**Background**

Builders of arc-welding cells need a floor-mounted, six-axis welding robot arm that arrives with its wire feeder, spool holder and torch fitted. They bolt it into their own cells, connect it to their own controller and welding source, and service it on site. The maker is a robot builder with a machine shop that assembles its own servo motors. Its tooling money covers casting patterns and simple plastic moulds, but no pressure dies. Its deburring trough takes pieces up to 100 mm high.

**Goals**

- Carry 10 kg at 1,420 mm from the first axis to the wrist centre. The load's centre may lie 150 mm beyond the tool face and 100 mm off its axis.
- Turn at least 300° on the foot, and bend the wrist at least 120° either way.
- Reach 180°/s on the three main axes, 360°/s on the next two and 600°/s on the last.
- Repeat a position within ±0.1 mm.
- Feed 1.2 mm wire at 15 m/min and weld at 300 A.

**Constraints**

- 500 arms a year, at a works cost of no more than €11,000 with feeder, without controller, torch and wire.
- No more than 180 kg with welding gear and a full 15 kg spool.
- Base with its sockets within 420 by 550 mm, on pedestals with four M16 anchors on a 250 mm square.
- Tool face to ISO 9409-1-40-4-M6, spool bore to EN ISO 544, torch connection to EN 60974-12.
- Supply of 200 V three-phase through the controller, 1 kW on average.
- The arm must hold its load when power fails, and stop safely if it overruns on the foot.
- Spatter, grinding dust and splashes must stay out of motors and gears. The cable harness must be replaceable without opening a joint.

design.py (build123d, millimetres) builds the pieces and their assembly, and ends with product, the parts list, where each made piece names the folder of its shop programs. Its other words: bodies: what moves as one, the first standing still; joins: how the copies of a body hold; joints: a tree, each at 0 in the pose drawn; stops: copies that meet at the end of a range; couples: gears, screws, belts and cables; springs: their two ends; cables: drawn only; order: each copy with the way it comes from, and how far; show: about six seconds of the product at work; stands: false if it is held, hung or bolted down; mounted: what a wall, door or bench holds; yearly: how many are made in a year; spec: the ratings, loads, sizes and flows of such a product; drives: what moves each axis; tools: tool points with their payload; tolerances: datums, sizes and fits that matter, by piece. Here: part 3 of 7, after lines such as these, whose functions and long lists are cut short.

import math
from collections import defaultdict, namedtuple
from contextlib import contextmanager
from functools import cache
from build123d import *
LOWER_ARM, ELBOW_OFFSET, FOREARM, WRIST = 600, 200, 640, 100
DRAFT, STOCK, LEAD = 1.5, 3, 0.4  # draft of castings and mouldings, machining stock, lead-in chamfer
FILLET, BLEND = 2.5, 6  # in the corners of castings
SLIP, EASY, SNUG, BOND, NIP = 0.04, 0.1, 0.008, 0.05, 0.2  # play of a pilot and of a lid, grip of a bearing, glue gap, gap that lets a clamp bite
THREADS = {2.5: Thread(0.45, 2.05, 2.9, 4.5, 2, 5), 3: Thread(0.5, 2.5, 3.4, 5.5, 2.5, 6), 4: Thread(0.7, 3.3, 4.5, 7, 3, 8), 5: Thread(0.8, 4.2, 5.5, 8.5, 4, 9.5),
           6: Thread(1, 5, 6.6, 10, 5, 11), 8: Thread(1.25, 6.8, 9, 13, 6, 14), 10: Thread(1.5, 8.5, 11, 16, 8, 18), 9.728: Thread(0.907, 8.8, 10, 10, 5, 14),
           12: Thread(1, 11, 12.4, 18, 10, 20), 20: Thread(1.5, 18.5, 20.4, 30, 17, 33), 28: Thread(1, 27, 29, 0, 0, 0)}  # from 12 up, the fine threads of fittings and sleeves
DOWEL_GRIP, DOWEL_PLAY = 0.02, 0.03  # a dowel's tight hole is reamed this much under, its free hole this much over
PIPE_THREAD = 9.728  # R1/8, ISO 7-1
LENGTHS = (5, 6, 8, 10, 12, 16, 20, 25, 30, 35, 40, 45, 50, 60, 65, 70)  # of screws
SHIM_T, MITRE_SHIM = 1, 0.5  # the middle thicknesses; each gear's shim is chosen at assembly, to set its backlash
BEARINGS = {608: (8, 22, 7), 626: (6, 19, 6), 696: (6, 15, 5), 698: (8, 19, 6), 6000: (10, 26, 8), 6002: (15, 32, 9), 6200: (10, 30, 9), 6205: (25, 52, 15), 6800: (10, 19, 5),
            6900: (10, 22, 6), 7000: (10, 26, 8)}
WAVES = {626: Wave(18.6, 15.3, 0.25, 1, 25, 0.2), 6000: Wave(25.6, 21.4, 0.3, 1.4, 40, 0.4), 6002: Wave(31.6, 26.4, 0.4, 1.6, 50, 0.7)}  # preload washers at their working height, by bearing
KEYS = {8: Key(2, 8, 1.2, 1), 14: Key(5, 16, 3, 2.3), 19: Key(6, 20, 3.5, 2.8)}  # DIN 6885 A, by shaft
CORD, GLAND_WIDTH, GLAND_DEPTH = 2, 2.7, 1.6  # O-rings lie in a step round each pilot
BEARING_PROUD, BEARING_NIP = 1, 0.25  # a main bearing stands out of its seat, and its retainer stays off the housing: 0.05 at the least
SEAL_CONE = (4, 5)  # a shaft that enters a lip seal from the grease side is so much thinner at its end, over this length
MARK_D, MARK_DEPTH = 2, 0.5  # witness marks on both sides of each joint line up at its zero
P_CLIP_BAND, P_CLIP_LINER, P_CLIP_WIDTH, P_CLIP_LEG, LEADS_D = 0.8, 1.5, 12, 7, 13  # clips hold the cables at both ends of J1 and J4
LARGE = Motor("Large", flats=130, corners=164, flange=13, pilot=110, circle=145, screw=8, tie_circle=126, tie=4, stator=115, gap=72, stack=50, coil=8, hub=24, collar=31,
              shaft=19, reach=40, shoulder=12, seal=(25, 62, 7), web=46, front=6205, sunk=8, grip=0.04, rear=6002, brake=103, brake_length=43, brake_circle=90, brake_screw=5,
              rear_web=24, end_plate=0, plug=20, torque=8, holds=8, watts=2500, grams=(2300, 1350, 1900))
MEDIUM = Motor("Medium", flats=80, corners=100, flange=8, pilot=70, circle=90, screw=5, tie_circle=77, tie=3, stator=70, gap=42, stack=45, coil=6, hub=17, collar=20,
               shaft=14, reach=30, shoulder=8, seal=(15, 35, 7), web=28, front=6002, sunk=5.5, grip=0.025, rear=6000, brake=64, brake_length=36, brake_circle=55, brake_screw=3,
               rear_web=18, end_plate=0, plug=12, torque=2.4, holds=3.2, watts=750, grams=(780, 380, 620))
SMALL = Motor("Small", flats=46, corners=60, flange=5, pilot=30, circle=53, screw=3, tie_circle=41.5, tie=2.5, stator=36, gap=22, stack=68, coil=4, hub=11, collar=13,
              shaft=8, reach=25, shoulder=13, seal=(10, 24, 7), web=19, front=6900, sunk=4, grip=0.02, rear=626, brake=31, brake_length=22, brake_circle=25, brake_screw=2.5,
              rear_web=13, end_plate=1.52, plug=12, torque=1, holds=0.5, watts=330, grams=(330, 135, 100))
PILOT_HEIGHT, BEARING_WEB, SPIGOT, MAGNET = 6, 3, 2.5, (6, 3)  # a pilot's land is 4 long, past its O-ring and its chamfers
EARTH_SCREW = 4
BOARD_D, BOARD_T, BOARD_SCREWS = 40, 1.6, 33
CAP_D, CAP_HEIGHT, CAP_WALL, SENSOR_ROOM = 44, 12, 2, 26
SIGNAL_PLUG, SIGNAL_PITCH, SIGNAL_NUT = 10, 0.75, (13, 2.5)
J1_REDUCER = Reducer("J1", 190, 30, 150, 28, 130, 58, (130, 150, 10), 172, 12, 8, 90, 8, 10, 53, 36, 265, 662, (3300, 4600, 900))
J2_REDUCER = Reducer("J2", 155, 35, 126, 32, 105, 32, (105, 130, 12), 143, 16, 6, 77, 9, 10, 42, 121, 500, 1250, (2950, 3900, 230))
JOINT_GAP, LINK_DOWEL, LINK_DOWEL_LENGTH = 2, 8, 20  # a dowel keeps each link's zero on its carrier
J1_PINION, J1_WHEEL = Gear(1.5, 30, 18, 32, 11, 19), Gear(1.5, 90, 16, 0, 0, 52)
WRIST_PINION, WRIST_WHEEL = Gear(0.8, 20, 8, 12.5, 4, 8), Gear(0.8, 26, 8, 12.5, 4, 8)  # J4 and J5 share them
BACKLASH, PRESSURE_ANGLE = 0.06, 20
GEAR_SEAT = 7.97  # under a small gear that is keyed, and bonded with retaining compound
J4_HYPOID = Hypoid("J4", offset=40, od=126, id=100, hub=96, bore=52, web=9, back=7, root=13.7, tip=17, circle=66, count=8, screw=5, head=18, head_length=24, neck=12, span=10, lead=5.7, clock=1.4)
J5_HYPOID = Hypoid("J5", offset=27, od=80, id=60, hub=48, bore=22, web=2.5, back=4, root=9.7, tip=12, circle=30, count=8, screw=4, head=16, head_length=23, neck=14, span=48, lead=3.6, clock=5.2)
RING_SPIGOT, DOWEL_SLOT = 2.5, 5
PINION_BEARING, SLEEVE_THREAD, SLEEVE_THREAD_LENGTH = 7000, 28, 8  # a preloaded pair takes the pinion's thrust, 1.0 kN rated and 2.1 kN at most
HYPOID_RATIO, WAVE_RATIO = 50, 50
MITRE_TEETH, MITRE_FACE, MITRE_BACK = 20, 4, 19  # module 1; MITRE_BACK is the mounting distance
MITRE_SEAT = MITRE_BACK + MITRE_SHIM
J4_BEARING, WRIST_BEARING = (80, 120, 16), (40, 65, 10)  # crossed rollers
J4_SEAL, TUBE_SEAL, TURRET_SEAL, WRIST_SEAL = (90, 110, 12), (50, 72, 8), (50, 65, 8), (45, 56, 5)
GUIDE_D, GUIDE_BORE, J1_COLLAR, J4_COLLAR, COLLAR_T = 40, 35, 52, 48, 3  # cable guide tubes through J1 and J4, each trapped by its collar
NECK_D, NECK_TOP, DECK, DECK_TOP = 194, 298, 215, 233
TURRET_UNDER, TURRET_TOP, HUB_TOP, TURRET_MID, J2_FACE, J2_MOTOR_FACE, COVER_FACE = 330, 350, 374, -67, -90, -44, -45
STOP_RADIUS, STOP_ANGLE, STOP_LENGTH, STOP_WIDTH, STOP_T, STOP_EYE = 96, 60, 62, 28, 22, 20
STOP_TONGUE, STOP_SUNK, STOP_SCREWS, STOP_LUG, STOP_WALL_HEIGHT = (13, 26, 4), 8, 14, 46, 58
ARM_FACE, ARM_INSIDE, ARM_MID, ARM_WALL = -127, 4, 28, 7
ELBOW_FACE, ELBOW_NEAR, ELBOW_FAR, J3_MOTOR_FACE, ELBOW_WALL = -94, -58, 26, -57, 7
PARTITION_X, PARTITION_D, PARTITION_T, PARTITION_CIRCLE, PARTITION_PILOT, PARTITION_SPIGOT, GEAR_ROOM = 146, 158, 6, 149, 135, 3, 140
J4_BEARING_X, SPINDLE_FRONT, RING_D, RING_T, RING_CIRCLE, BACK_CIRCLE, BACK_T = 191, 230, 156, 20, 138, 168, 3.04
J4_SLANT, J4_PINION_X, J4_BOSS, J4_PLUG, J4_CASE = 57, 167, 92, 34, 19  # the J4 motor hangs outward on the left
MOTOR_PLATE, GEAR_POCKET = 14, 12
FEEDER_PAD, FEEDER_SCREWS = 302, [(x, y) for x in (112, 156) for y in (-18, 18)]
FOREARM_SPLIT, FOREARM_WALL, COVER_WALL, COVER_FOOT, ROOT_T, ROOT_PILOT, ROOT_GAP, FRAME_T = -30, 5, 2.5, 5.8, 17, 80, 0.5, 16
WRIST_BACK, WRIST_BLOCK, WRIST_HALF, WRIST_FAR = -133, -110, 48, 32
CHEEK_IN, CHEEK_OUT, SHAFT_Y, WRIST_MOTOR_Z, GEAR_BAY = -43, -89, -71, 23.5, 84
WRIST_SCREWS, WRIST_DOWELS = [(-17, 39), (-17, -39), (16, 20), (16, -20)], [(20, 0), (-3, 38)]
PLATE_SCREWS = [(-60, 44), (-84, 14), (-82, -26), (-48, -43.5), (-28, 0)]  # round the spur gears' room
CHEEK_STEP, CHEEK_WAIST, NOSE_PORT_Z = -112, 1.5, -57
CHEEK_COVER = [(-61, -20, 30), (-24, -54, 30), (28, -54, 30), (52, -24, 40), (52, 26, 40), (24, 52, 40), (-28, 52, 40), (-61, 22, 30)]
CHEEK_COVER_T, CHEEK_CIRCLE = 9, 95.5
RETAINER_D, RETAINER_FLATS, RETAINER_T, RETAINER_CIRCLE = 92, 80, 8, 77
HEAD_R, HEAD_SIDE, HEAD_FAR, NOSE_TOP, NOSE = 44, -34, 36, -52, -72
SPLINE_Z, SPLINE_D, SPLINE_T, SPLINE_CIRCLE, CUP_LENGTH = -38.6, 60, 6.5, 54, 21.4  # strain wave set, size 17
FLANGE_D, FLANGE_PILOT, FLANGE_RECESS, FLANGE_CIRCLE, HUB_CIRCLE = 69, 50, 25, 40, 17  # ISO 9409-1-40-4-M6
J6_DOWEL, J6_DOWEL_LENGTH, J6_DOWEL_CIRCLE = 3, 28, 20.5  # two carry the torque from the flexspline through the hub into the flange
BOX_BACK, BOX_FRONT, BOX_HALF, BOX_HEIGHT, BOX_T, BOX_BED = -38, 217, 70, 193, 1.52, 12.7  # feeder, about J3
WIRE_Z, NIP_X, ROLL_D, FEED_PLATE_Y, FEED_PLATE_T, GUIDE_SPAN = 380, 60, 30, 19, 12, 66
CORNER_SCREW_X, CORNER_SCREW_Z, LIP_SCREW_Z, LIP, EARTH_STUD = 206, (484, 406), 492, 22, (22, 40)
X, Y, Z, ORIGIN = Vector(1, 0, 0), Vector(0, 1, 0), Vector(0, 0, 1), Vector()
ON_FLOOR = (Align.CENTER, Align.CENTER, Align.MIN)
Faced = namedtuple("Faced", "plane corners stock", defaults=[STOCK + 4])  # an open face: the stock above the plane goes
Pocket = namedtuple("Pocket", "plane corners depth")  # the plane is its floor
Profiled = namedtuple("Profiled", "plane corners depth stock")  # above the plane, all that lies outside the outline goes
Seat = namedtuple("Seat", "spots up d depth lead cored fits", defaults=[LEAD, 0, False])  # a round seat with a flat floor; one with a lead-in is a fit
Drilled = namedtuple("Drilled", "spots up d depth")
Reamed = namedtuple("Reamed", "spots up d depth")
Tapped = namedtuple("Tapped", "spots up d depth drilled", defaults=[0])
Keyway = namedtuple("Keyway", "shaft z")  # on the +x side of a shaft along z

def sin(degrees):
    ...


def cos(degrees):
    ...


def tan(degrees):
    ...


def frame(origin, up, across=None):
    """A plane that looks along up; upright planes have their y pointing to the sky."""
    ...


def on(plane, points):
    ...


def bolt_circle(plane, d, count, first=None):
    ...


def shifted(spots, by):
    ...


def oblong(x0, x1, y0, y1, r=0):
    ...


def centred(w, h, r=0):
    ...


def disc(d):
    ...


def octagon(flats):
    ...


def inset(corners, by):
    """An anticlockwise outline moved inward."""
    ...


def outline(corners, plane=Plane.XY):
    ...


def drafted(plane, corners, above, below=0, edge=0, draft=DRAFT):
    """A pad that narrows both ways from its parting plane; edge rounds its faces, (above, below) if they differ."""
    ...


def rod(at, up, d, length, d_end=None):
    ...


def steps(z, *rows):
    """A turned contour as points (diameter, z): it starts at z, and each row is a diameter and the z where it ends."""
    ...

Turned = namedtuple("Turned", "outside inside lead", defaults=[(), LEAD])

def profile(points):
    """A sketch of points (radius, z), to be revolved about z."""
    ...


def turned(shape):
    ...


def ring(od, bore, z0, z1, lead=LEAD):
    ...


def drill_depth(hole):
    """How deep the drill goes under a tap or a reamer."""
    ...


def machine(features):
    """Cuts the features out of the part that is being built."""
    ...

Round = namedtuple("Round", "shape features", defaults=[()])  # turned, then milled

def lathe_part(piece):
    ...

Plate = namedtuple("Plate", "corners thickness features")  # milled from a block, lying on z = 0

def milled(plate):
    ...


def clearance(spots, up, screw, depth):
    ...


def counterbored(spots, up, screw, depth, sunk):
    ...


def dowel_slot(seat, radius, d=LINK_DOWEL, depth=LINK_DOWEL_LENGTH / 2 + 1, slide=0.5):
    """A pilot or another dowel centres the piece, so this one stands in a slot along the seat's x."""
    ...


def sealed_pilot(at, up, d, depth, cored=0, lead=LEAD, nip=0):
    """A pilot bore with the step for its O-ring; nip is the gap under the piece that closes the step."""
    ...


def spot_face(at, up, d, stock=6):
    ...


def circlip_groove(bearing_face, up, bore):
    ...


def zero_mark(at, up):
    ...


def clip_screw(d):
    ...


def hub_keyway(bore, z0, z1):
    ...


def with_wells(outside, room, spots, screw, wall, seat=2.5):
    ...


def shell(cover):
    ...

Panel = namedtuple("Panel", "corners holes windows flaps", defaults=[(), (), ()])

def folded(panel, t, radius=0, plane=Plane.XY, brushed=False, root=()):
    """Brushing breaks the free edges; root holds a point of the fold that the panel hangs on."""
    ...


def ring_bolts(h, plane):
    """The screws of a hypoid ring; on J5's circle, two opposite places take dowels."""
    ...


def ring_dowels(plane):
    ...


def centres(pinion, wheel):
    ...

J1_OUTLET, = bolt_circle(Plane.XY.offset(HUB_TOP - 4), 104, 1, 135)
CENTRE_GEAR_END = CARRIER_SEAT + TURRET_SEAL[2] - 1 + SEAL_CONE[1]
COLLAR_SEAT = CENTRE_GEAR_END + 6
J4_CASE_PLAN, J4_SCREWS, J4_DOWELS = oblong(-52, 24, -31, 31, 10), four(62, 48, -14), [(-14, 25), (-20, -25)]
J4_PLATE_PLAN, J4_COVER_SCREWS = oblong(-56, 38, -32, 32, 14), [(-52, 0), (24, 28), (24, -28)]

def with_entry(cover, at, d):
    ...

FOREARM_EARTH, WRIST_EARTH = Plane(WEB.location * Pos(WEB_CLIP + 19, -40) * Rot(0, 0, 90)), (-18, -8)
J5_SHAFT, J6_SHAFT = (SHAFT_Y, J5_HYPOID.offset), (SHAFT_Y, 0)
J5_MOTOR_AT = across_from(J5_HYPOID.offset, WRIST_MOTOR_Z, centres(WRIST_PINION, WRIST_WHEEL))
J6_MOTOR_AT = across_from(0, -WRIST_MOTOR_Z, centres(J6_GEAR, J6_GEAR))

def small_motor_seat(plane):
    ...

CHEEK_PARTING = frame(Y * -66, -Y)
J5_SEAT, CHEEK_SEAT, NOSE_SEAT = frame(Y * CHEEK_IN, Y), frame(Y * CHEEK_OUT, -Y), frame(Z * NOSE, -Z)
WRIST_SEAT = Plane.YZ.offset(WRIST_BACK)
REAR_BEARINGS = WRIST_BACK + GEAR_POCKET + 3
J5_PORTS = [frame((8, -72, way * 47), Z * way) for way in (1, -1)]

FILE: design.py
@cache
def wrist_casting():
    back, mid = WRIST_BACK - STOCK - 1, CHEEK_PARTING.origin.Y
    with BuildPart() as housing:
        add(drafted(CHEEK_PARTING, oblong(back - 20, -10, -WRIST_HALF, WRIST_HALF), mid - CHEEK_OUT, CHEEK_IN - mid - 0.5, edge=(13, 4), draft=1))
        add(drafted(CHEEK_PARTING, inset(CHEEK_COVER, -0.5), mid - CHEEK_OUT + STOCK, CHEEK_IN - mid + STOCK, draft=1))
        fillet(housing.edges(Select.NEW), FILLET)
        with BuildPart():  # the block at the forearm, scooped out for the head's swing
            block = [(mid, -WRIST_HALF + 0.1, 0), (WRIST_FAR, 2 - WRIST_HALF, 34), (WRIST_FAR, WRIST_HALF - 2, 34), (mid, WRIST_HALF - 0.1, 0)]
            extrude(outline(block, Plane.YZ.offset(back)), 60, dir=X)
            scoop = [(back, mid, 0), (-92, mid, 0), (-92, CHEEK_IN - 1, 0), (WRIST_BLOCK + 2, CHEEK_IN - 1, 12), (WRIST_BLOCK, WRIST_FAR + 1, 6), (back, WRIST_FAR + 1, 0)]
            extrude(outline(scoop), 60, both=True, mode=Mode.INTERSECT)
        add(drafted(CHEEK_PARTING, oblong(back, 80, -80, 80), 40, 110, draft=1), mode=Mode.INTERSECT)
        waist = [(CHEEK_STEP - 0.5, CHEEK_OUT - 0.2, 0), (-68, CHEEK_OUT - 0.2, 0), (CHEEK_STEP + 0.5, CHEEK_OUT + CHEEK_WAIST, 0)]
        extrude(outline(waist), 60, both=True, mode=Mode.SUBTRACT)  # the cheek steps in behind its flange
        add([rod(CHEEK_PARTING.origin, way, d - 2, 28, d) for way, d in ((-Y, GEAR_BAY - 5), (Y, 52))], mode=Mode.SUBTRACT)
    return housing.part


def shaft_at(x, shaft):
    return [Vector(x, *shaft)]


def pair_depth(h):
    """How far under the motor plate the pinion's pair of bearings begins."""
    return REAR_BEARINGS - WRIST_BACK + BEARINGS[6900][2] + h.span


def shoulder_depth(h):
    return pair_depth(h) + 2 * BEARINGS[PINION_BEARING][2]


def pinion_bore(h, face, up, beyond):
    """The thread of the clamp sleeve, the seat of the bearings, and the way on to the ring."""
    thread = Tapped([face - up * GEAR_POCKET], up, SLEEVE_THREAD, SLEEVE_THREAD_LENGTH + 2)
    start = GEAR_POCKET + drill_depth(thread)
    return [thread, Seat([face - up * start], up, BEARINGS[PINION_BEARING][1], shoulder_depth(h) - start, 0, fits=True), Seat([face - up * shoulder_depth(h)], up, 21, beyond, 0)]


def gear_room(shaft, motor, width, reach):
    floor = frame((WRIST_BACK + GEAR_POCKET, *shaft), -X, Vector(0, *motor) - Vector(0, *shaft))
    return Pocket(floor, oblong(-width / 2, reach, -width / 2, width / 2, 14), GEAR_POCKET)


WRIST_FEATURES = [
    Faced(J5_SEAT, oblong(-54, 63, -56, 54), STOCK),
    *sealed_pilot(J5_SEAT.origin, Y, WRIST_BEARING[1], WRIST_BEARING[2] - BEARING_PROUD, 50, nip=BEARING_NIP), Seat([Y * (CHEEK_IN - 9)], Y, 57, 8, 0, 50),
    Tapped(bolt_circle(J5_SEAT, RETAINER_CIRCLE, 8), Y, 3, 6.5),
    Faced(CHEEK_SEAT, oblong(-63, 54, -56, 54), STOCK),
    *sealed_pilot(CHEEK_SEAT.origin, -Y, GEAR_BAY, 34, 50), Tapped(bolt_circle(CHEEK_SEAT, CHEEK_CIRCLE, 6, 0), -Y, 3, 7),
    Faced(frame(X * WRIST_BACK, -X), oblong(-34, 91, -50, 50), 5),
    gear_room(J5_SHAFT, J5_MOTOR_AT, 29, 30), gear_room(J6_SHAFT, J6_MOTOR_AT, 30.5, 42.5),
    *pinion_bore(J5_HYPOID, Vector(WRIST_BACK, *J5_SHAFT), -X, 30),
    Seat(shaft_at(REAR_BEARINGS - 3, J6_SHAFT), -X, 22, 9), Seat(shaft_at(REAR_BEARINGS + 6, J6_SHAFT), -X, BEARINGS[6800][1] + SLIP / 2, 71.5, 0, fits=True),
    circlip_groove(shaft_at(REAR_BEARINGS, J6_SHAFT)[0], -X, 22), Tapped(on(WRIST_SEAT, PLATE_SCREWS), -X, 3, 8), Tapped(on(WRIST_SEAT, [WRIST_EARTH]), -X, EARTH_SCREW, 10.5),
    clearance(on(WRIST_SEAT, WRIST_SCREWS), -X, 5, 26), Reamed(on(WRIST_SEAT, WRIST_DOWELS), -X, 5 - DOWEL_GRIP, 8),
    Seat(on(WRIST_SEAT.offset(27), WRIST_SCREWS), X, 10, 6, 0),
    *(f for port in J5_PORTS for f in (spot_face(port.origin, port.z_dir, 13, 9), Tapped([port.origin], port.z_dir, PIPE_THREAD, 10))),
]


def make_wrist_housing():
    with BuildPart() as housing:
        add(wrist_casting())
        machine(WRIST_FEATURES)
    return housing.part


CHEEK_PARTS_AT = -SPIGOT - 1.5


def wrist_cover_room():
    return rod(Z * CHEEK_PARTS_AT, Z, 76, 4 - CHEEK_PARTS_AT, 68)


@cache
def wrist_cover_casting():
    face = [(max(x, -42), y, r) for x, y, r in inset(CHEEK_COVER, 4)]
    with BuildPart() as cover:
        loft([outline(CHEEK_COVER, Plane.XY.offset(CHEEK_PARTS_AT)), outline(inset(CHEEK_COVER, 0.2), Plane.XY.offset(4)), outline(face, Plane.XY.offset(CHEEK_COVER_T))], ruled=True)
        add(wrist_cover_room(), mode=Mode.SUBTRACT)
    return cover.part


CHEEK_SCREWS = bolt_circle(Plane.XY, CHEEK_CIRCLE, 6, 0)
WRIST_COVER_FEATURES = [Faced(frame(Z * -SPIGOT, -Z), oblong(-62, 53, -53, 55), 1.5), Profiled(frame(ORIGIN, -Z), disc(GEAR_BAY - EASY), SPIGOT, 26),
                        clearance(CHEEK_SCREWS, -Z, 3, 4), Seat(shifted(CHEEK_SCREWS, Z * 9.5), Z, 6.5, 7, 0)]


def make_wrist_cover():
    with BuildPart() as cover:
        add(wrist_cover_casting())
        machine(WRIST_COVER_FEATURES)
    return cover.part


@cache
def head_outside():
    with BuildPart() as head:
        add(drafted(Plane.XZ, [(-HEAD_R, -90, 0), (HEAD_R, -90, 0), (HEAD_R, HEAD_R, 40), (-HEAD_R, HEAD_R, 40)], STOCK - HEAD_SIDE, HEAD_FAR, edge=(8, 18)))
        split(bisect_by=Plane.XY.offset(NOSE_TOP - 6))
        r, half = RETAINER_D / 2, RETAINER_FLATS / 2
        nose = [(r + 1, 0, 0), (r, half, 36), (-r, half, 36), (-r - 1, 0, 0), (-r, -half, 36), (r, -half, 36)]
        loft([outline(inset(nose, by), Plane.XY.offset(z)) for by, z in ((0, NOSE - STOCK), (0, NOSE_TOP - 4), (5, NOSE_TOP + 2))], ruled=True)
    return head.part


def head_room():
    with BuildPart() as room:
        add([rod(Z * (NOSE - STOCK), Z, SPLINE_D - 5, 39, SPLINE_D - 7), rod(Z * NOSE, Z, 19, 82, 17)])
    return room.part


HEAD_SEAT, HUB_RECESS, TOP_BEARING, NOSE_PORT = frame(Y * HEAD_SIDE, -Y), 4, 15, Vector(RETAINER_D / 2 - 1, 0, NOSE_PORT_Z)
# Grease goes in at the mitre gears, down a passage to the strain wave gear, past its circular spline, and out at the nose
HEAD_INLET, GREASE_WAY, GREASE_BYPASS = Vector(0, HEAD_FAR - 2, -4), Vector(0, -15.5, -29), Vector(-SPLINE_CIRCLE / 2, 0, SPLINE_Z)

HEAD_FEATURES = [
    Faced(NOSE_SEAT, centred(96, 82), STOCK),
    *sealed_pilot(NOSE_SEAT.origin, -Z, WRIST_BEARING[1], WRIST_BEARING[2] - BEARING_PROUD, 52, nip=BEARING_NIP),
    Seat([Z * (NOSE + 9)], -Z, SPLINE_D + 1, 23, 0, 52), Seat([Z * (NOSE + 32)], -Z, SPLINE_D, SPLINE_Z + SPLINE_T - NOSE - 32, 0),
    Seat([Z * (SPLINE_Z + SPLINE_T)], -Z, 46, 3.1, 0),
    Seat([Z * -29], -Z, 22 - SNUG, 29 + TOP_BEARING - 1), Seat([Z * (TOP_BEARING - 1)], -Z, 15 - SNUG, 6, 0, fits=True), Seat([Z * (TOP_BEARING + 5)], -Z, 11, 1.5, 0),
    circlip_groove(Z * (-MITRE_SEAT - 7), -Z, 22), Tapped(bolt_circle(NOSE_SEAT, RETAINER_CIRCLE, 8), -Z, 3, 6.5),
    Pocket(HEAD_SEAT, oblong(-56, 56, -49, 56, 10), STOCK + 1),
    Seat([HEAD_SEAT.origin], -Y, WRIST_SEAL[0], HUB_RECESS), Seat([Y * (HEAD_SIDE + HUB_RECESS)], -Y, 22.5, 25, 0),
    Tapped(ring_bolts(J5_HYPOID, HEAD_SEAT.offset(-HUB_RECESS)), -Y, J5_HYPOID.screw, 11), Reamed(ring_dowels(HEAD_SEAT.offset(-HUB_RECESS)), -Y, 4 + DOWEL_PLAY, 8),
    spot_face(NOSE_PORT, X, 15, 3), Tapped([NOSE_PORT], X, 6, 10, 16),
    spot_face(HEAD_INLET, Y, 17, 3), Tapped([HEAD_INLET], Y, 6, 10, 25), Seat([GREASE_BYPASS + Vector(2, 0, SPLINE_T)], -Z, 8, 3.1, 0),
]
HEAD_HOLES = [Tapped(bolt_circle(Plane.XY.offset(SPLINE_Z + SPLINE_T), SPLINE_CIRCLE, 8), -Z, 3, 7), Drilled([GREASE_WAY], -Z, 4, 19), zero_mark((HEAD_R - 0.6, HEAD_SIDE + 7, 0), X)]


def make_wrist_head():
    with BuildPart() as head:
        add(head_outside())
        add(head_room(), mode=Mode.SUBTRACT)
        machine(HEAD_FEATURES + HEAD_HOLES)
    return head.part


# ================================================================ servo motors: the flange's face is z = 0, the shaft points up
Stations = namedtuple("Stations", "seal bearing web stator joint floor rear_bearing rear board")


def stations(m):
    bearing = -m.sunk - BEARINGS[m.front][2]
    stator = bearing - BEARING_WEB - 2 - m.coil
    joint = stator - m.stack - m.coil - 4
    floor = joint - m.brake_length
    rear_bearing = floor - BEARINGS[m.rear][2]
    return Stations(PILOT_HEIGHT - m.seal[2] - 0.3, bearing, bearing - BEARING_WEB, stator, joint, floor, rear_bearing, rear_bearing - 6 + m.end_plate, rear_bearing - 6)


def longest(room):
    return max(length for length in LENGTHS if length <= room)


def tie_spots(m, z):
    return bolt_circle(Plane.XY.offset(z), m.tie_circle, 4, 67.5)


def brake_spots(m, z):
    return bolt_circle(Plane.XY.offset(z), m.brake_circle, 3)


def brake_bolt(m):
    return longest(m.brake_length + m.brake_screw - 0.5)


def power_seat(m):
    """Where the power socket sits; its lead leaves along this plane's x."""
    z = stations(m)
    return Plane((m.flats / 2, 0, z.joint - 11), -Z, X) if m is SMALL else Plane((CAP_D / 2 + m.plug * 0.75, 0, z.rear), Y, -Z)


def earth_seat(m):
    """The land for the lead's earth core, which is masked from the anodising; the core leaves along this plane's x."""
    z = stations(m)
    return Plane((m.flats / 2, 0, z.bearing + 1), -Z, X) if m is SMALL else Plane((0, CAP_D / 2 + m.plug * 0.75, z.rear), X, -Z)


def earth_thread(seat):
    return Tapped([seat.origin], seat.z_dir, EARTH_SCREW, 7, 8.1)


def key_places(m):
    return [m.reach - 1 - KEYS[m.shaft].length / 2, stations(m).joint - 1 - KEYS[m.shaft].length / 2]


def motor_housing(m):
    z = stations(m)
    outside = steps(z.joint, (round(1.06 * m.flats), -m.flange), (m.corners, 0), (m.pilot - SLIP, PILOT_HEIGHT))
    bore = BEARINGS[m.front][1]
    inside = steps(z.joint, (m.stator, z.stator), (m.stator - 2, z.web), (m.web, z.bearing), (bore - m.grip, z.seal), (m.seal[1], PILOT_HEIGHT))
    return Round(Turned(outside, inside), [
        Profiled(frame(Z * -m.flange, -Z), octagon(m.flats), -m.flange - z.joint, 5), Tapped(tie_spots(m, z.joint), -Z, m.tie, 2.4 * m.tie),
        Profiled(Plane.XY.offset(-m.flange), centred(m.flats, m.flats), m.flange, (m.corners - m.flats) / 2 + 1), clearance(bolt_circle(Plane.XY, m.circle, 4), Z, m.screw, m.flange),
        circlip_groove(Z * -m.sunk, Z, bore), *([earth_thread(earth_seat(m))] if m is SMALL else [])])


def make_motor_housing(m):
    return lathe_part(motor_housing(m))


def brake_housing(m):
    z, plug = stations(m), power_seat(m)
    length = z.joint - z.rear
    outside = steps(z.rear, (round(1.06 * m.flats), z.joint), (m.stator - EASY, z.joint + SPIGOT))
    inside = steps(z.rear, (SENSOR_ROOM, z.board + 3), (m.rear_web, z.rear_bearing - WAVES[m.rear].height), (BEARINGS[m.rear][1] + SLIP / 2, z.floor), (m.brake + 1, z.joint + SPIGOT))
    return Round(Turned(outside, inside), [
        *(Profiled(frame(Z * (z.joint - length / 2) - up, up), octagon(m.flats), length / 2 + 1, 5) for up in (-Z, Z)),
        Seat(tie_spots(m, z.rear), -Z, THREADS[m.tie].sink + 0.5 * (m is not SMALL), length - 8 * m.tie, 0), clearance(tie_spots(m, z.joint), Z, m.tie, 8 * m.tie),
        Tapped(bolt_circle(Plane.XY.offset(z.rear), BOARD_SCREWS, 2), -Z, 2.5, 5.2), *([] if m is SMALL else [earth_thread(earth_seat(m))]),
        Tapped([plug.origin], plug.z_dir, m.plug, 11 if m is SMALL else z.floor - z.rear + 3.5),
        Tapped(brake_spots(m, z.floor), Z, m.brake_screw, 2.3 * m.brake_screw)])


def make_brake_housing(m):
    return lathe_part(brake_housing(m))


def motor_shaft(m):
    z = stations(m)
    outside = steps(z.rear_bearing, (BEARINGS[m.rear][0] + SNUG, z.floor), (m.shaft - SLIP / 2, z.joint + 3), (m.hub - BOND, z.stator), (m.collar, z.bearing),
                    (BEARINGS[m.front][0] + SNUG, m.shoulder), (GEAR_SEAT if m is SMALL else m.shaft - SLIP / 2, m.reach))
    return Round(Turned(outside), [*(Keyway(m.shaft, at) for at in key_places(m)), *([Tapped([Z * m.reach], Z, 6, 14)] if m is LARGE else [])])


def make_motor_shaft(m):
    return lathe_part(motor_shaft(m))


def make_stator(m):
    with BuildPart() as stator:
        revolve(turned(Turned(steps(-m.stack - m.coil, (m.stator - 4, -m.stack), (m.stator - BOND, 0), (m.stator - 4, m.coil)),
                              steps(-m.stack - m.coil, (m.gap + 2, -m.stack), (m.gap, 0), (m.gap + 2, m.coil)))), Axis.Z)
        with PolarLocations(m.gap / 2, 12):
            Box(1.6, m.gap / 24, m.stack, align=(Align.CENTER, Align.CENTER, Align.MAX), mode=Mode.SUBTRACT)  # slot openings
    return stator.part


def make_rotor(m):
    with BuildPart() as rotor:
        revolve(ring(m.gap - 1, m.hub, -m.stack, 0), Axis.Z)
        with PolarLocations(m.gap / 2, 10):
            Box(m.gap / 8, m.gap / 24, 2 * m.stack, mode=Mode.SUBTRACT)  # between the magnets
    return rotor.part


def make_brake(m):
    hub = m.brake_length - KEYS[m.shaft].length - 3
    with BuildPart() as brake:
        revolve(turned(Turned(steps(0, (m.brake, m.brake_length - 6), (m.brake - 1, m.brake_length - 3), (m.brake, m.brake_length)),
                              steps(0, (m.shaft + 1, hub - 0.05), (1.8 * m.shaft + 0.1, m.brake_length - 0.95), (1.5 * m.shaft, m.brake_length)))), Axis.Z)
        channel = m.plug / 2 + 1  # for the leads
        with Locations((m.brake / 2, 0, 0)):
            Box(channel + 1, channel, 2 * m.brake_length, mode=Mode.SUBTRACT)
            Box(0.36 * m.brake, channel, channel, mode=Mode.SUBTRACT)
        machine(counterbored(brake_spots(m, m.brake_length), Z, m.brake_screw, m.brake_length, m.brake_length + 2 * m.brake_screw - brake_bolt(m)))
    return brake.part


def make_brake_hub(m):
    z0, z1 = m.brake_length - KEYS[m.shaft].length - 3, m.brake_length - 1
    with BuildPart() as hub:
        revolve(ring(1.8 * m.shaft, m.shaft, z0, z1), Axis.Z)
        hub_keyway(m.shaft, z0, z1)
    return hub.part


def make_wave_washer(m):
    wave = WAVES[m.rear]
    rise = (wave.height - wave.sheet) / 2
    rims = [Edge.make_spline([(d / 2 * cos(a), d / 2 * sin(a), rise + rise * cos(3 * a)) for a in range(0, 360, 10)], periodic=True) for d in (wave.bore, wave.od)]
    with BuildPart() as washer:
        extrude(Face.make_surface_from_curves(*rims), wave.sheet, dir=Z)
    return washer.part


def make_angled_socket(d):
    with BuildPart() as socket:
        revolve(turned(Turned(steps(-d / 2, (d, 0), (d + 4, 2)))), Axis.Z)
        add(drafted(Plane.XY.offset(2), centred(d, d, d / 4), d - 1, edge=1.5))
        add([rod(Z * (d / 2 + 2), X, d - 4, d), rod((0.6 * d, 0, d / 2 + 2), X, d - 1, 0.3 * d)])
    return socket.part


BOARD_HOLES, BOARD_PLUG = [(p.X, p.Y) for p in bolt_circle(Plane.XY, BOARD_SCREWS, 2)], 12


END_PLATE = Panel(disc(SMALL.flats), [(0, 0, SENSOR_ROOM), *((x, y, THREADS[2.5].clearance) for x, y in BOARD_HOLES)])


def make_motor_end_plate():
    """It covers the tie screws of a small motor, and gives the encoder's O-ring an unbroken face."""
    return folded(END_PLATE, SMALL.end_plate)


def make_encoder_board():
    with BuildPart() as board:
        Cylinder(BOARD_D / 2, BOARD_T, align=ON_FLOOR)
        with Locations(*BOARD_HOLES):
            Hole(1.35)
    return board.part


@cache
def encoder_cap():
    def dome(wall):
        with BuildPart() as body:
            add(rod(ORIGIN, Z, CAP_D - 2 * wall, CAP_HEIGHT - wall, CAP_D - 2 * wall - 2 * (CAP_HEIGHT - wall) * tan(DRAFT)))
            fillet(body.faces().sort_by(Axis.Z)[-1].edges(), 3 - wall)
        return body.part

    return with_entry(with_wells(dome(0), dome(CAP_WALL), BOARD_HOLES, 2.5, 1.5), Z * CAP_HEIGHT, SIGNAL_PLUG + NIP)


def make_encoder_cap():
    return shell(encoder_cap())


# ================================================================ spur gears: the hub stands on z = 0, a tooth points along x
def gear_blank(gear):
    top = gear.hub_length + gear.width
    return Turned(steps(0, *([(gear.hub, gear.hub_length)] if gear.hub else []), (gear.module * (gear.teeth + 2), top)), steps(0, (gear.bore, top)), 0.3)


def tooth_gaps(gear):
    pitch = gear.module * gear.teeth / 2
    base, root, tip = pitch * cos(PRESSURE_ANGLE), pitch - 1.25 * gear.module, pitch + 1.3 * gear.module

    def involute(r):
        angle = math.acos(min(base / r, 1))
        return math.tan(angle) - angle

    def flank(r, side):
        half = math.degrees((math.pi * gear.module / 2 + BACKLASH) / (2 * pitch) - involute(pitch) + involute(r))
        return r * cos(half), side * r * sin(half)

    with BuildSketch() as gap:
        with BuildLine():
            for side in (1, -1):
                ThreePointArc(flank(root, side), flank(pitch, side), flank(tip, side))
            for r in (root, tip):
                Line(flank(r, 1), flank(r, -1))
        make_face()
    return [Rot(0, 0, (k + 0.5) * 360 / gear.teeth) * Pos(0, 0, gear.hub_length) * gap.face() for k in range(gear.teeth)]


WHEEL_CIRCLE, WHEEL_SUNK = 68, 5.5
GEAR_HOLES = {J1_WHEEL: counterbored(bolt_circle(Plane.XY, WHEEL_CIRCLE, 6), -Z, 5, J1_WHEEL.width, WHEEL_SUNK)}


def make_gear(gear):
    with BuildPart() as wheel:
        revolve(turned(gear_blank(gear)), Axis.Z)
        add([Solid.extrude(gap, Z * gear.width) for gap in tooth_gaps(gear)], mode=Mode.SUBTRACT)
        machine(GEAR_HOLES.get(gear, []))
        if gear.hub:
            hub_keyway(gear.bore, 0, gear.hub_length + gear.width)
    return wheel.part


PINION_WASHER = Round(Turned(steps(0, (28, 4)), steps(0, (6.6, 4))))


def make_pinion_washer():
    return lathe_part(PINION_WASHER)


# ================================================================ reducers: the case's seat is z = 0, the output points up
CARRIER_GRIP = 53.5  # of the screws through the J2 carrier


def carrier_top(r):
    return r.flange + JOINT_GAP + PILOT_HEIGHT


def case_holes(r):
    if r is J2_REDUCER:
        return [Tapped(bolt_circle(Plane.XY, r.case_circle, r.case_count), -Z, r.case_screw, 15)]
    return counterbored(bolt_circle(Plane.XY.offset(r.flange), r.case_circle, r.case_count), Z, r.case_screw, r.flange, r.case_screw + 1)


def carrier_holes(r):
    if r is J2_REDUCER:
        return counterbored(bolt_circle(Plane.XY.offset(-r.body_length), r.circle, r.count), -Z, r.screw, r.body_length + carrier_top(r), r.body_length + carrier_top(r) - CARRIER_GRIP)
    return [Tapped(bolt_circle(Plane.XY.offset(carrier_top(r)), r.circle, r.count), Z, r.screw, 18)]


def make_reducer_case(r):
    inside = steps(-r.body_length, (r.carrier + 1, -8.05), (r.carrier + 6.06, 12.05), (r.carrier + 1, r.flange - r.seal[2]), (r.seal[1], r.flange))
    line = Drilled([X * (r.od / 2 + MARK_DEPTH) * (-1 if r is J1_REDUCER else 1)], -Z, MARK_D, r.flange)  # scribed across the case, from one witness mark to the other
    return lathe_part(Round(Turned(steps(-r.body_length, (r.body - SLIP, 0), (r.od, r.flange)), inside), [*case_holes(r), line]))


def make_reducer_carrier(r):
    outside = steps(-r.body_length, (r.carrier - SLIP, -8), (r.carrier + 6, 12), (r.carrier - SLIP, carrier_top(r) - GLAND_DEPTH), (r.carrier - 6, carrier_top(r)))
    inside = steps(-r.body_length, (r.bore, -0.05), (r.bore + 4.06, 8.05), (r.bore, carrier_top(r)))
    grease_way = [Drilled([Vector(J1_OUTLET.X, J1_OUTLET.Y, carrier_top(r))], Z, 6, carrier_top(r) + r.body_length)] if r is J1_REDUCER else []
    return lathe_part(Round(Turned(outside, inside), [*carrier_holes(r), *grease_way, Reamed([Vector(r.dowel_at, 0, carrier_top(r))], Z, LINK_DOWEL - DOWEL_GRIP, LINK_DOWEL_LENGTH / 2 + 1)]))


def make_reducer_input(r, m, mouth):
    """The input gear, a sleeve that takes the motor's shaft at z = mouth."""
    way, deep = -math.copysign(1, mouth), m.reach - m.shoulder + 1
    with BuildPart() as sleeve:
        revolve(turned(Turned(steps(min(mouth, -8), (r.bore - 2, 0), (r.bore + 4, 8), (r.bore - 2, max(mouth, 16))))), Axis.Z)
        machine([Seat([Z * mouth], Z * -way, m.shaft, deep)])
        hub_keyway(m.shaft, *sorted((mouth, mouth + way * deep)))
    return sleeve.part


J2_MOUTH, J3_MOUTH = J2_FACE - J2_MOTOR_FACE + LARGE.shoulder + 0.5, J3_MOTOR_FACE - ARM_FACE - MEDIUM.shoulder - 0.5
WHEEL_SEAT = DECK + LARGE.reach - NECK_TOP
CENTRE_GEAR_HOLES = [Tapped(bolt_circle(Plane.XY.offset(WHEEL_SEAT), WHEEL_CIRCLE, 6), -Z, 5, 11, 11)]


def make_centre_gear():
    """A lip seal runs on each end, so that its bore stays dry."""
    r, tail, top, (thinner, cone) = J1_REDUCER, DECK_TOP - 14 - NECK_TOP, CENTRE_GEAR_END - NECK_TOP, SEAL_CONE
    outside = [(TUBE_SEAL[0] - thinner, tail),
               *steps(tail + cone, (TUBE_SEAL[0], WHEEL_SEAT - J1_WHEEL.width), (J1_WHEEL.bore - SLIP / 2, WHEEL_SEAT), (WHEEL_CIRCLE + 14, -r.body_length - 1),
                      (r.bore - 2, 0), (r.bore + 4, 8), (r.bore - 2, r.flange), (TURRET_SEAL[0], top - cone)), (TURRET_SEAL[0] - thinner, top)]
    return lathe_part(Round(Turned(outside, steps(tail, (GUIDE_D + 2, top))), CENTRE_GEAR_HOLES))


def guide_tube(outside):
    return Round(Turned(outside, steps(0, (GUIDE_BORE, outside[-1][1])), 0.8))


TAIL_X = PARTITION_X - 14
J1_GUIDE = guide_tube(steps(0, (J1_COLLAR - EASY, COLLAR_T), (GUIDE_D - NIP, COLLAR_T + COLLAR_SEAT - DECK)))
J4_GUIDE = guide_tube(steps(0, (J4_COLLAR - EASY, COLLAR_T), (GUIDE_D - NIP, COLLAR_T + SPINDLE_FRONT + PILOT_HEIGHT - TAIL_X)))


def make_j1_guide_tube():
    return lathe_part(J1_GUIDE)


def make_j4_guide_tube():
    return lathe_part(J4_GUIDE)


STOPPER_SCREWS = bolt_circle(Plane.XY, STOP_SCREWS, 2)
STOPPER = Plate(centred(STOP_LENGTH, STOP_WIDTH, STOP_WIDTH / 2), STOP_T + STOP_SUNK, [
    Profiled(Plane.XY.offset(STOP_T), inset(centred(*STOP_TONGUE), EASY / 2), STOP_SUNK, 30),  # the tongue takes the blow, and spares the screws
    Seat(bolt_circle(Plane.XY.offset(STOP_T), STOP_LENGTH - STOP_WIDTH, 2, 0), Z, STOP_EYE, STOP_T + 0.5, 0), *counterbored(STOPPER_SCREWS, -Z, 6, STOP_T + STOP_SUNK, 8)])


def make_j2_stopper():
    return milled(STOPPER)


# ================================================================ J4: z is the elbow's x; but for the ring
J4_FRONT, SPINDLE_END, J4_GEAR_X = J4_BEARING_X + J4_BEARING[2], SPINDLE_FRONT + PILOT_HEIGHT, J4_BEARING_X - SHIM_T
SPINDLE = Round(
    Turned([(TUBE_SEAL[0] - SEAL_CONE[0], TAIL_X),
            *steps(TAIL_X + SEAL_CONE[1], (TUBE_SEAL[0], J4_GEAR_X - J4_HYPOID.web), (J4_HYPOID.bore - SLIP / 2, J4_GEAR_X + 2 * NIP), (J4_BEARING[0] - SNUG, J4_FRONT),
                   (J4_SEAL[0], SPINDLE_FRONT - ROOT_GAP), (ROOT_PILOT - SLIP, SPINDLE_END))],
           steps(TAIL_X, (GUIDE_D, SPINDLE_END - COLLAR_T), (J4_COLLAR, SPINDLE_END - GLAND_DEPTH), (J4_COLLAR + 2 * GLAND_WIDTH, SPINDLE_END))),
    [clearance(ring_bolts(J4_HYPOID, Plane.XY.offset(SPINDLE_END)), Z, J4_HYPOID.screw, SPINDLE_END - J4_GEAR_X), Reamed([Vector(J4_HYPOID.circle / 2, 0, SPINDLE_END)], Z, 5 - DOWEL_GRIP, 11)])
J4_RING = Round(Turned([(RING_D, 0), (RING_D, RING_T - 3), (RING_D - 6, RING_T)], steps(0, (J4_BEARING[1] + 0.2, BEARING_PROUD - BEARING_NIP), (106, RING_T - J4_SEAL[2] - 0.3), (J4_SEAL[1], RING_T))),
                [*counterbored(bolt_circle(Plane.XY.offset(RING_T), RING_CIRCLE, 8), Z, 5, RING_T, 5.5), zero_mark((0, 63, RING_T), Z)])
PARTITION_HUB, PARTITION_CLIP = TUBE_SEAL[2] + 2.3, frame((-62, 0, PARTITION_T), Z)
PARTITION = Round(Turned(steps(-PARTITION_SPIGOT, (PARTITION_PILOT - EASY, 0), (PARTITION_D - 1, PARTITION_T), (TUBE_SEAL[1] + 12, PARTITION_HUB)),
                         steps(-PARTITION_SPIGOT, (TUBE_SEAL[0] + 14, 2), (TUBE_SEAL[1], PARTITION_HUB))),
                  [clearance(bolt_circle(Plane.XY.offset(PARTITION_T), PARTITION_CIRCLE, 4), Z, 4, PARTITION_T)])
PARTITION_HOLES = [Tapped(on(PARTITION_CLIP, [clip_screw(LEADS_D)]), Z, 5, PARTITION_T + PARTITION_SPIGOT + 2)]


def make_j4_spindle():
    return lathe_part(SPINDLE)


def make_j4_ring():
    return lathe_part(J4_RING)


def make_j4_partition():
    return lathe_part(Round(PARTITION.shape, PARTITION.features + PARTITION_HOLES))


BEARING_DEPTH, J4_MOTOR_AT = REAR_BEARINGS - WRIST_BACK, Vector(-centres(WRIST_PINION, WRIST_WHEEL), 0)
J4_NOSE = shoulder_depth(J4_HYPOID) + 4
PINION_HOUSING = Plate(J4_CASE_PLAN, J4_NOSE, [
    Profiled(Plane.XY.offset(J4_CASE), disc(J4_PLUG - SLIP), J4_NOSE - J4_CASE, 44),
    Pocket(frame(Z * GEAR_POCKET, -Z), oblong(-31, 15, -15, 15, 12), GEAR_POCKET), *pinion_bore(J4_HYPOID, ORIGIN, -Z, 4.5),
    clearance(on(Plane.XY, J4_SCREWS), -Z, 5, J4_CASE), Reamed(on(Plane.XY, J4_DOWELS), -Z, 5 - DOWEL_GRIP, 10)])
J4_PLATE = Plate(J4_PLATE_PLAN, MOTOR_PLATE, [
    *small_motor_seat(frame(J4_MOTOR_AT + Z * MOTOR_PLATE, Z)), *counterbored(on(Plane.XY.offset(MOTOR_PLATE), J4_SCREWS), Z, 5, MOTOR_PLATE, 5.5),
    Tapped(on(Plane.XY.offset(MOTOR_PLATE), J4_COVER_SCREWS), Z, 4, 9), Seat([ORIGIN], -Z, 15, 4, 0), Reamed([Vector(x, -y) for x, y in J4_DOWELS], -Z, 5 + DOWEL_PLAY, 8)])


def make_j4_pinion_housing():
    return milled(PINION_HOUSING)


def make_j4_motor_plate():
    return milled(J4_PLATE)


# ================================================================ hypoid and bevel gears
def thread_section(h):
    """The pinion's tooth, or the space that it runs in: points (along the pinion, height over the narrow end)."""
    depth = h.tip - h.root
    return [(side * (h.lead / 4 + (up - depth / 2) * tan(PRESSURE_ANGLE)), up) for side in (1, -1) for up in (0, depth + 0.2)[::side]]


def make_hypoid_ring(h):
    """Its hub stands on z = 0, and its teeth point up. Each space is the track of the pinion's tooth; the lapped flanks are drawn with play"""
    spigot = steps(-RING_SPIGOT, (WRIST_BEARING[0] - SNUG, 0)) if h is J5_HYPOID else []
    outside = [*spigot, (h.hub, 0), (h.hub, 1), (h.id - 2, h.back - 1), (h.id - 2, h.back), (h.od, h.back), (h.od, h.tip)]
    toe, heel = (math.sqrt(d ** 2 / 4 - h.offset ** 2) + over * h.lead for d, over in ((h.id, -0.6), (h.od, 0.6)))
    stations = [toe + (heel - toe) * k / 6 for k in range(7)]
    space = Solid.make_loft([Rot(0, 0, -360 * x / h.lead / HYPOID_RATIO) * Wire.make_polygon([(a - x, h.offset, h.root + up) for a, up in thread_section(h)]) for x in stations])
    with BuildPart() as wheel:
        revolve(turned(Turned(outside, [(h.bore, outside[0][1]), (h.bore, h.web), (h.hub - 8, h.web), (h.id, h.root - 0.5), (h.id, h.tip)], 0.3)), Axis.Z)
        add([Rot(0, 0, h.clock + 360 * k / HYPOID_RATIO) * space for k in range(HYPOID_RATIO)], mode=Mode.SUBTRACT, clean=False)
        machine([clearance(ring_bolts(h, Plane.XY.offset(h.web)), Z, h.screw, h.web + RING_SPIGOT)])
        if spigot:  # the spigot centres the ring, so the dowels drive it in radial slots
            with BuildSketch(Plane.XY.offset(h.web)), Locations(*ring_dowels(Plane.XY)):
                SlotOverall(DOWEL_SLOT, 4 + DOWEL_PLAY)
            extrude(amount=-h.web - RING_SPIGOT, mode=Mode.SUBTRACT, clean=False)
    return wheel.part


NUT_SEAT = BEARING_DEPTH - WRIST_WHEEL.hub_length - WRIST_WHEEL.width
WHEEL_KEY = Keyway(8, (NUT_SEAT + BEARING_DEPTH) / 2)
WHEEL_END = (-2, (6, NUT_SEAT + 1), (8 - SLIP / 2, BEARING_DEPTH + NIP))  # z = 0 is the motor plate's face


def make_hypoid_pinion(h):
    """Its one tooth winds round it to the left."""
    start, root = shoulder_depth(h) + h.neck, h.head / 2 - h.tip + h.root
    section = Face(Wire.make_polygon([(root + up, 0, along) for along, up in thread_section(h)]))
    groove = Solid.sweep(section, Edge.make_helix(h.lead, h.lead, root, lefthand=True), is_frenet=True)
    with BuildPart() as pinion:
        revolve(turned(Turned(steps(*WHEEL_END, (10 + SNUG, shoulder_depth(h)), (13, start), (h.head, start + h.head_length)))), Axis.Z)
        for k in range(-1, math.ceil(h.head_length / h.lead) + 1):
            add(Pos(0, 0, start + k * h.lead) * Rot(0, 0, 90) * groove, mode=Mode.SUBTRACT, clean=False)
        machine([WHEEL_KEY])
    return pinion.part


def clamp_sleeve(h):
    """It screws the pair's outer rings against their shoulder, and grows with the housing. The rear bearing floats in it, and a tube spanner fits its notches."""
    end = pair_depth(h) - GEAR_POCKET
    return Round(Turned(steps(0, (SLEEVE_THREAD, SLEEVE_THREAD_LENGTH), (BEARINGS[PINION_BEARING][1] - SLIP, end)), steps(0, (BEARINGS[6900][1] + SLIP / 2, end)), 0.3),
                 [Pocket(frame(Z * 2.5, -Z), centred(SLEEVE_THREAD + 8, 5, 2.5), 2.5)])


def make_clamp_sleeve(h):
    return lathe_part(clamp_sleeve(h))


def bearing_sleeve(h):
    return Round(Turned(steps(0, (13.5, h.span)), steps(0, (10.1, h.span)), 0.2))


def make_bearing_sleeve(h):
    return lathe_part(bearing_sleeve(h))


MITRE_TOE, MITRE_KEY = 8, MITRE_BACK - 5.5


def make_mitre_gear():
    """The apex is the origin, and the hub points down."""
    r = MITRE_TEETH / 2
    toe = 1 - MITRE_FACE * cos(45) / r

    def at(height, across, scale):
        return Vector(r + height * cos(45), across, height * sin(45) - r) * scale

    tooth = [(-1.4, 0.95), (-0.5, 0.86), (0, 0.72), (0.5, 0.53), (1, 0.28)]  # height over the pitch cone, half thickness
    rim = [(p.X, p.Z) for p in (at(-2.5, 0, 1), at(-1.25, 0, 1), at(-1.25, 0, toe), at(-2.2, 0, toe))]
    with BuildPart() as gear:
        revolve(profile([(4, 0.3 - MITRE_BACK), (4.3, -MITRE_BACK), (5.7, -MITRE_BACK), (7, 1 - MITRE_BACK), (7, rim[0][1]), *rim, (4, rim[-1][1])]), Axis.Z)
        one = Solid.make_loft([Wire.make_polygon([at(h, w * side, scale) for side in (1, -1) for h, w in tooth[::side]]) for scale in (1, toe)], True)
        add([Rot(0, 0, 360 * k / MITRE_TEETH) * one for k in range(MITRE_TEETH)])
        hub_keyway(8, -MITRE_BACK, 0)
    return gear.part


RETAINER = Round(Turned(steps(0, (RETAINER_D, RETAINER_T)), steps(0, (WRIST_BEARING[1] + 0.2, BEARING_PROUD - BEARING_NIP), (53, RETAINER_T - WRIST_SEAL[2] - 0.3), (WRIST_SEAL[1], RETAINER_T))),
                 [Profiled(Plane.XY.offset(-0.5), centred(RETAINER_D + 2, RETAINER_FLATS), RETAINER_T + 0.5, 7), *counterbored(bolt_circle(Plane.XY.offset(RETAINER_T), RETAINER_CIRCLE, 8), Z, 3, RETAINER_T, 3.2)])
HUB_START, J5_INNER = -HEAD_SIDE - HUB_RECESS, -CHEEK_IN - 1  # z of these pieces runs from the wrist centre to the cover
J5_OUTER = J5_INNER + WRIST_BEARING[2]
J5_GEAR_Z = J5_OUTER + SHIM_T
HUB_END, CROSS_SEAT = J5_GEAR_Z - RING_SPIGOT - 2 * NIP, -SHAFT_Y - MITRE_SEAT
J5_HUB = Round(Turned(steps(HUB_START, (WRIST_SEAL[0] - 6, HUB_START + GLAND_DEPTH), (WRIST_SEAL[0] - SLIP, J5_INNER), (WRIST_BEARING[0] - SNUG, HUB_END)),
                      steps(HUB_START, (19 - SNUG, HUB_START + 6), (16.5, CROSS_SEAT - 6), (19 - SNUG, HUB_END))),
               [clearance(ring_bolts(J5_HYPOID, Plane.XY.offset(HUB_START)), -Z, J5_HYPOID.screw, J5_OUTER - HUB_START),
                Reamed(ring_dowels(Plane.XY.offset(HUB_START)), -Z, 4 - DOWEL_GRIP, HUB_END - HUB_START + 0.5)])
CROSS_SHAFT = Round(Turned(steps(MITRE_TOE, (GEAR_SEAT, MITRE_SEAT), (11, HUB_START), (8 + SNUG, CROSS_SEAT), (GEAR_SEAT, -SHAFT_Y - MITRE_TOE))),
                    [Keyway(8, MITRE_KEY), Keyway(8, -SHAFT_Y - MITRE_KEY)])
FLOATING_BEARING = -WRIST_BACK - 50
DRIVE_SHAFT = Round(Turned(steps(*WHEEL_END, (10 + 1.25 * SNUG, BEARING_DEPTH + 6), (12.5, FLOATING_BEARING), (10 + 1.25 * SNUG, FLOATING_BEARING + 6),
                                 (9.8, -WRIST_BACK - MITRE_SEAT), (GEAR_SEAT, -WRIST_BACK - MITRE_TOE)), lead=0.3), [WHEEL_KEY, Keyway(8, -WRIST_BACK - MITRE_KEY)])
WAVE_TOP, WAVE_LENGTH, CUP_END = -31, 11, SPLINE_Z - CUP_LENGTH
INPUT_SHAFT = Round(Turned(steps(WAVE_TOP - WAVE_LENGTH, (GEAR_SEAT, WAVE_TOP), (11, -MITRE_SEAT - 7), (8 + SNUG, -MITRE_SEAT), (GEAR_SEAT, -MITRE_TOE), (7.8, TOP_BEARING),
                                 (6 + SNUG, TOP_BEARING + 5)), lead=0.3), [Keyway(8, WAVE_TOP - WAVE_LENGTH / 2), Keyway(8, -MITRE_KEY)])
J6_BEARING = NOSE - BEARING_PROUD


def j6_dowels(z):
    return bolt_circle(Plane.XY.offset(z), J6_DOWEL_CIRCLE, 2, 0)

J6_HUB = Round(Turned(steps(J6_BEARING - 4, (30 - SLIP, J6_BEARING + NIP), (WRIST_BEARING[0] - SNUG, J6_BEARING + WRIST_BEARING[2]), (47, CUP_END), (10 - SLIP, CUP_END + 2))),
               [clearance(bolt_circle(Plane.XY.offset(J6_BEARING - 4), HUB_CIRCLE, 6), -Z, 4, CUP_END - J6_BEARING + 4),
                Reamed(j6_dowels(J6_BEARING - 4), -Z, J6_DOWEL - DOWEL_GRIP, CUP_END - J6_BEARING + 4.5)])
FLANGE_SEAT, RECESS_DEPTH = frame(Z * -WRIST, -Z), 10
FLANGE = Round(Turned(steps(-WRIST, (FLANGE_PILOT - SLIP / 2, 5 - WRIST), (FLANGE_D, NOSE - RETAINER_T - 1), (WRIST_SEAL[0], J6_BEARING)),
                      steps(-WRIST, (FLANGE_RECESS, RECESS_DEPTH - WRIST), (0, J6_BEARING - 4.5), (30, J6_BEARING))),
               [clearance(bolt_circle(FLANGE_SEAT.offset(-RECESS_DEPTH), HUB_CIRCLE, 6), -Z, 4, 13), Tapped(bolt_circle(FLANGE_SEAT, FLANGE_CIRCLE, 4), -Z, 6, 12),
                Reamed([FLANGE_SEAT.origin + X * FLANGE_CIRCLE / 2], -Z, 6 - DOWEL_GRIP, 8), Reamed(j6_dowels(J6_BEARING - 4.5), Z, J6_DOWEL + DOWEL_PLAY, 6.5)])
RETAINER_MARK, FLANGE_MARK = zero_mark((0, RETAINER_FLATS / 2, RETAINER_T / 2), Y), zero_mark((0, -FLANGE_D / 2, NOSE - RETAINER_T - 4), -Y)


def make_bearing_retainer():
    return lathe_part(Round(RETAINER.shape, [*RETAINER.features, RETAINER_MARK]))


def make_j5_hub():
    return lathe_part(J5_HUB)


def make_j6_cross_shaft():
    return lathe_part(CROSS_SHAFT)


def make_j6_drive_shaft():
    return lathe_part(DRIVE_SHAFT)


def make_j6_input_shaft():
    return lathe_part(INPUT_SHAFT)


def make_j6_hub():
    return lathe_part(J6_HUB)


def make_tool_flange():
    return lathe_part(Round(FLANGE.shape, [*FLANGE.features, FLANGE_MARK]))


CUP_D, CUP_BOSS = 43.5, 6.5
CUP_HOLES = [Tapped(bolt_circle(Plane.XY.offset(CUP_END), HUB_CIRCLE, 6), -Z, 4, CUP_BOSS),
             *(dowel_slot(frame(Z * CUP_END, -Z, way), J6_DOWEL_CIRCLE / 2, J6_DOWEL, CUP_BOSS, 0.1) for way in (X, -X))]


def make_circular_spline():
    return lathe_part(Round(Turned(steps(SPLINE_Z, (SPLINE_D - SLIP, SPLINE_Z + SPLINE_T)), steps(SPLINE_Z, (CUP_D + 0.1, SPLINE_Z + SPLINE_T))),
                            [clearance(bolt_circle(Plane.XY.offset(SPLINE_Z), SPLINE_CIRCLE, 8) + [GREASE_BYPASS], -Z, 3, SPLINE_T)]))


def make_flexspline():
    r, top = CUP_D / 2, SPLINE_Z + SPLINE_T - 0.5
    with BuildPart() as flexspline:
        revolve(profile([(5, CUP_END), (13, CUP_END), (13, CUP_END + 1.5), (r - 0.4, CUP_END + 1.5), (r - 0.4, SPLINE_Z - 1), (r, SPLINE_Z), (r, top), (r - 0.9, top),
                         (r - 0.9, CUP_END + 2), (13, CUP_END + 2), (13, CUP_END + CUP_BOSS), (5, CUP_END + CUP_BOSS)]), Axis.Z)
        machine(CUP_HOLES)
    return flexspline.part


def make_wave_generator():
    low = WAVE_TOP - WAVE_LENGTH
    with BuildPart() as generator:
        revolve(turned(Turned(steps(low, (18, SPLINE_Z), (CUP_D - 1.9, SPLINE_Z + SPLINE_T - 0.5), (18, WAVE_TOP)), steps(low, (8, WAVE_TOP)))), Axis.Z)
        hub_keyway(8, low, WAVE_TOP)
    return generator.part


# ================================================================ wire feeder, about J3
BOX_FLOOR = FEEDER_PAD + BOX_BED
BOX_TOP, BEND, BOX_INNER, LAP = BOX_FLOOR + BOX_HEIGHT, 2 * BOX_T, BOX_HALF - BOX_T, BOX_T + SLIP
FEED_FEET = [(NIP_X + side * 22, FEED_PLATE_Y + FEED_PLATE_T / 2) for side in (-1, 1)]
FLOOR_HOLES = [*((x, y, 6.6) for x, y in FEEDER_SCREWS + FEED_FEET), (*EARTH_STUD, 9)]
SOCKET_SPAN, CLINCH_HOLE, VALVE_Z, VALVE_SPAN, FAR_SCREWS, FAR_SCREW_Z = 46, 5.4, 450, 20, (0, 180), 330
FEEDER_BED = Plate(oblong(-16, BOX_FRONT - 3, -55, 55, 3), BOX_BED, [
    clearance(on(Plane.XY, FEEDER_SCREWS), -Z, 6, BOX_BED), *counterbored(on(Plane.XY, FEED_FEET), -Z, 6, BOX_BED, 6.2), clearance([Vector(EARTH_STUD)], -Z, 8, BOX_BED)])


def make_feeder_bed():
    return milled(FEEDER_BED)
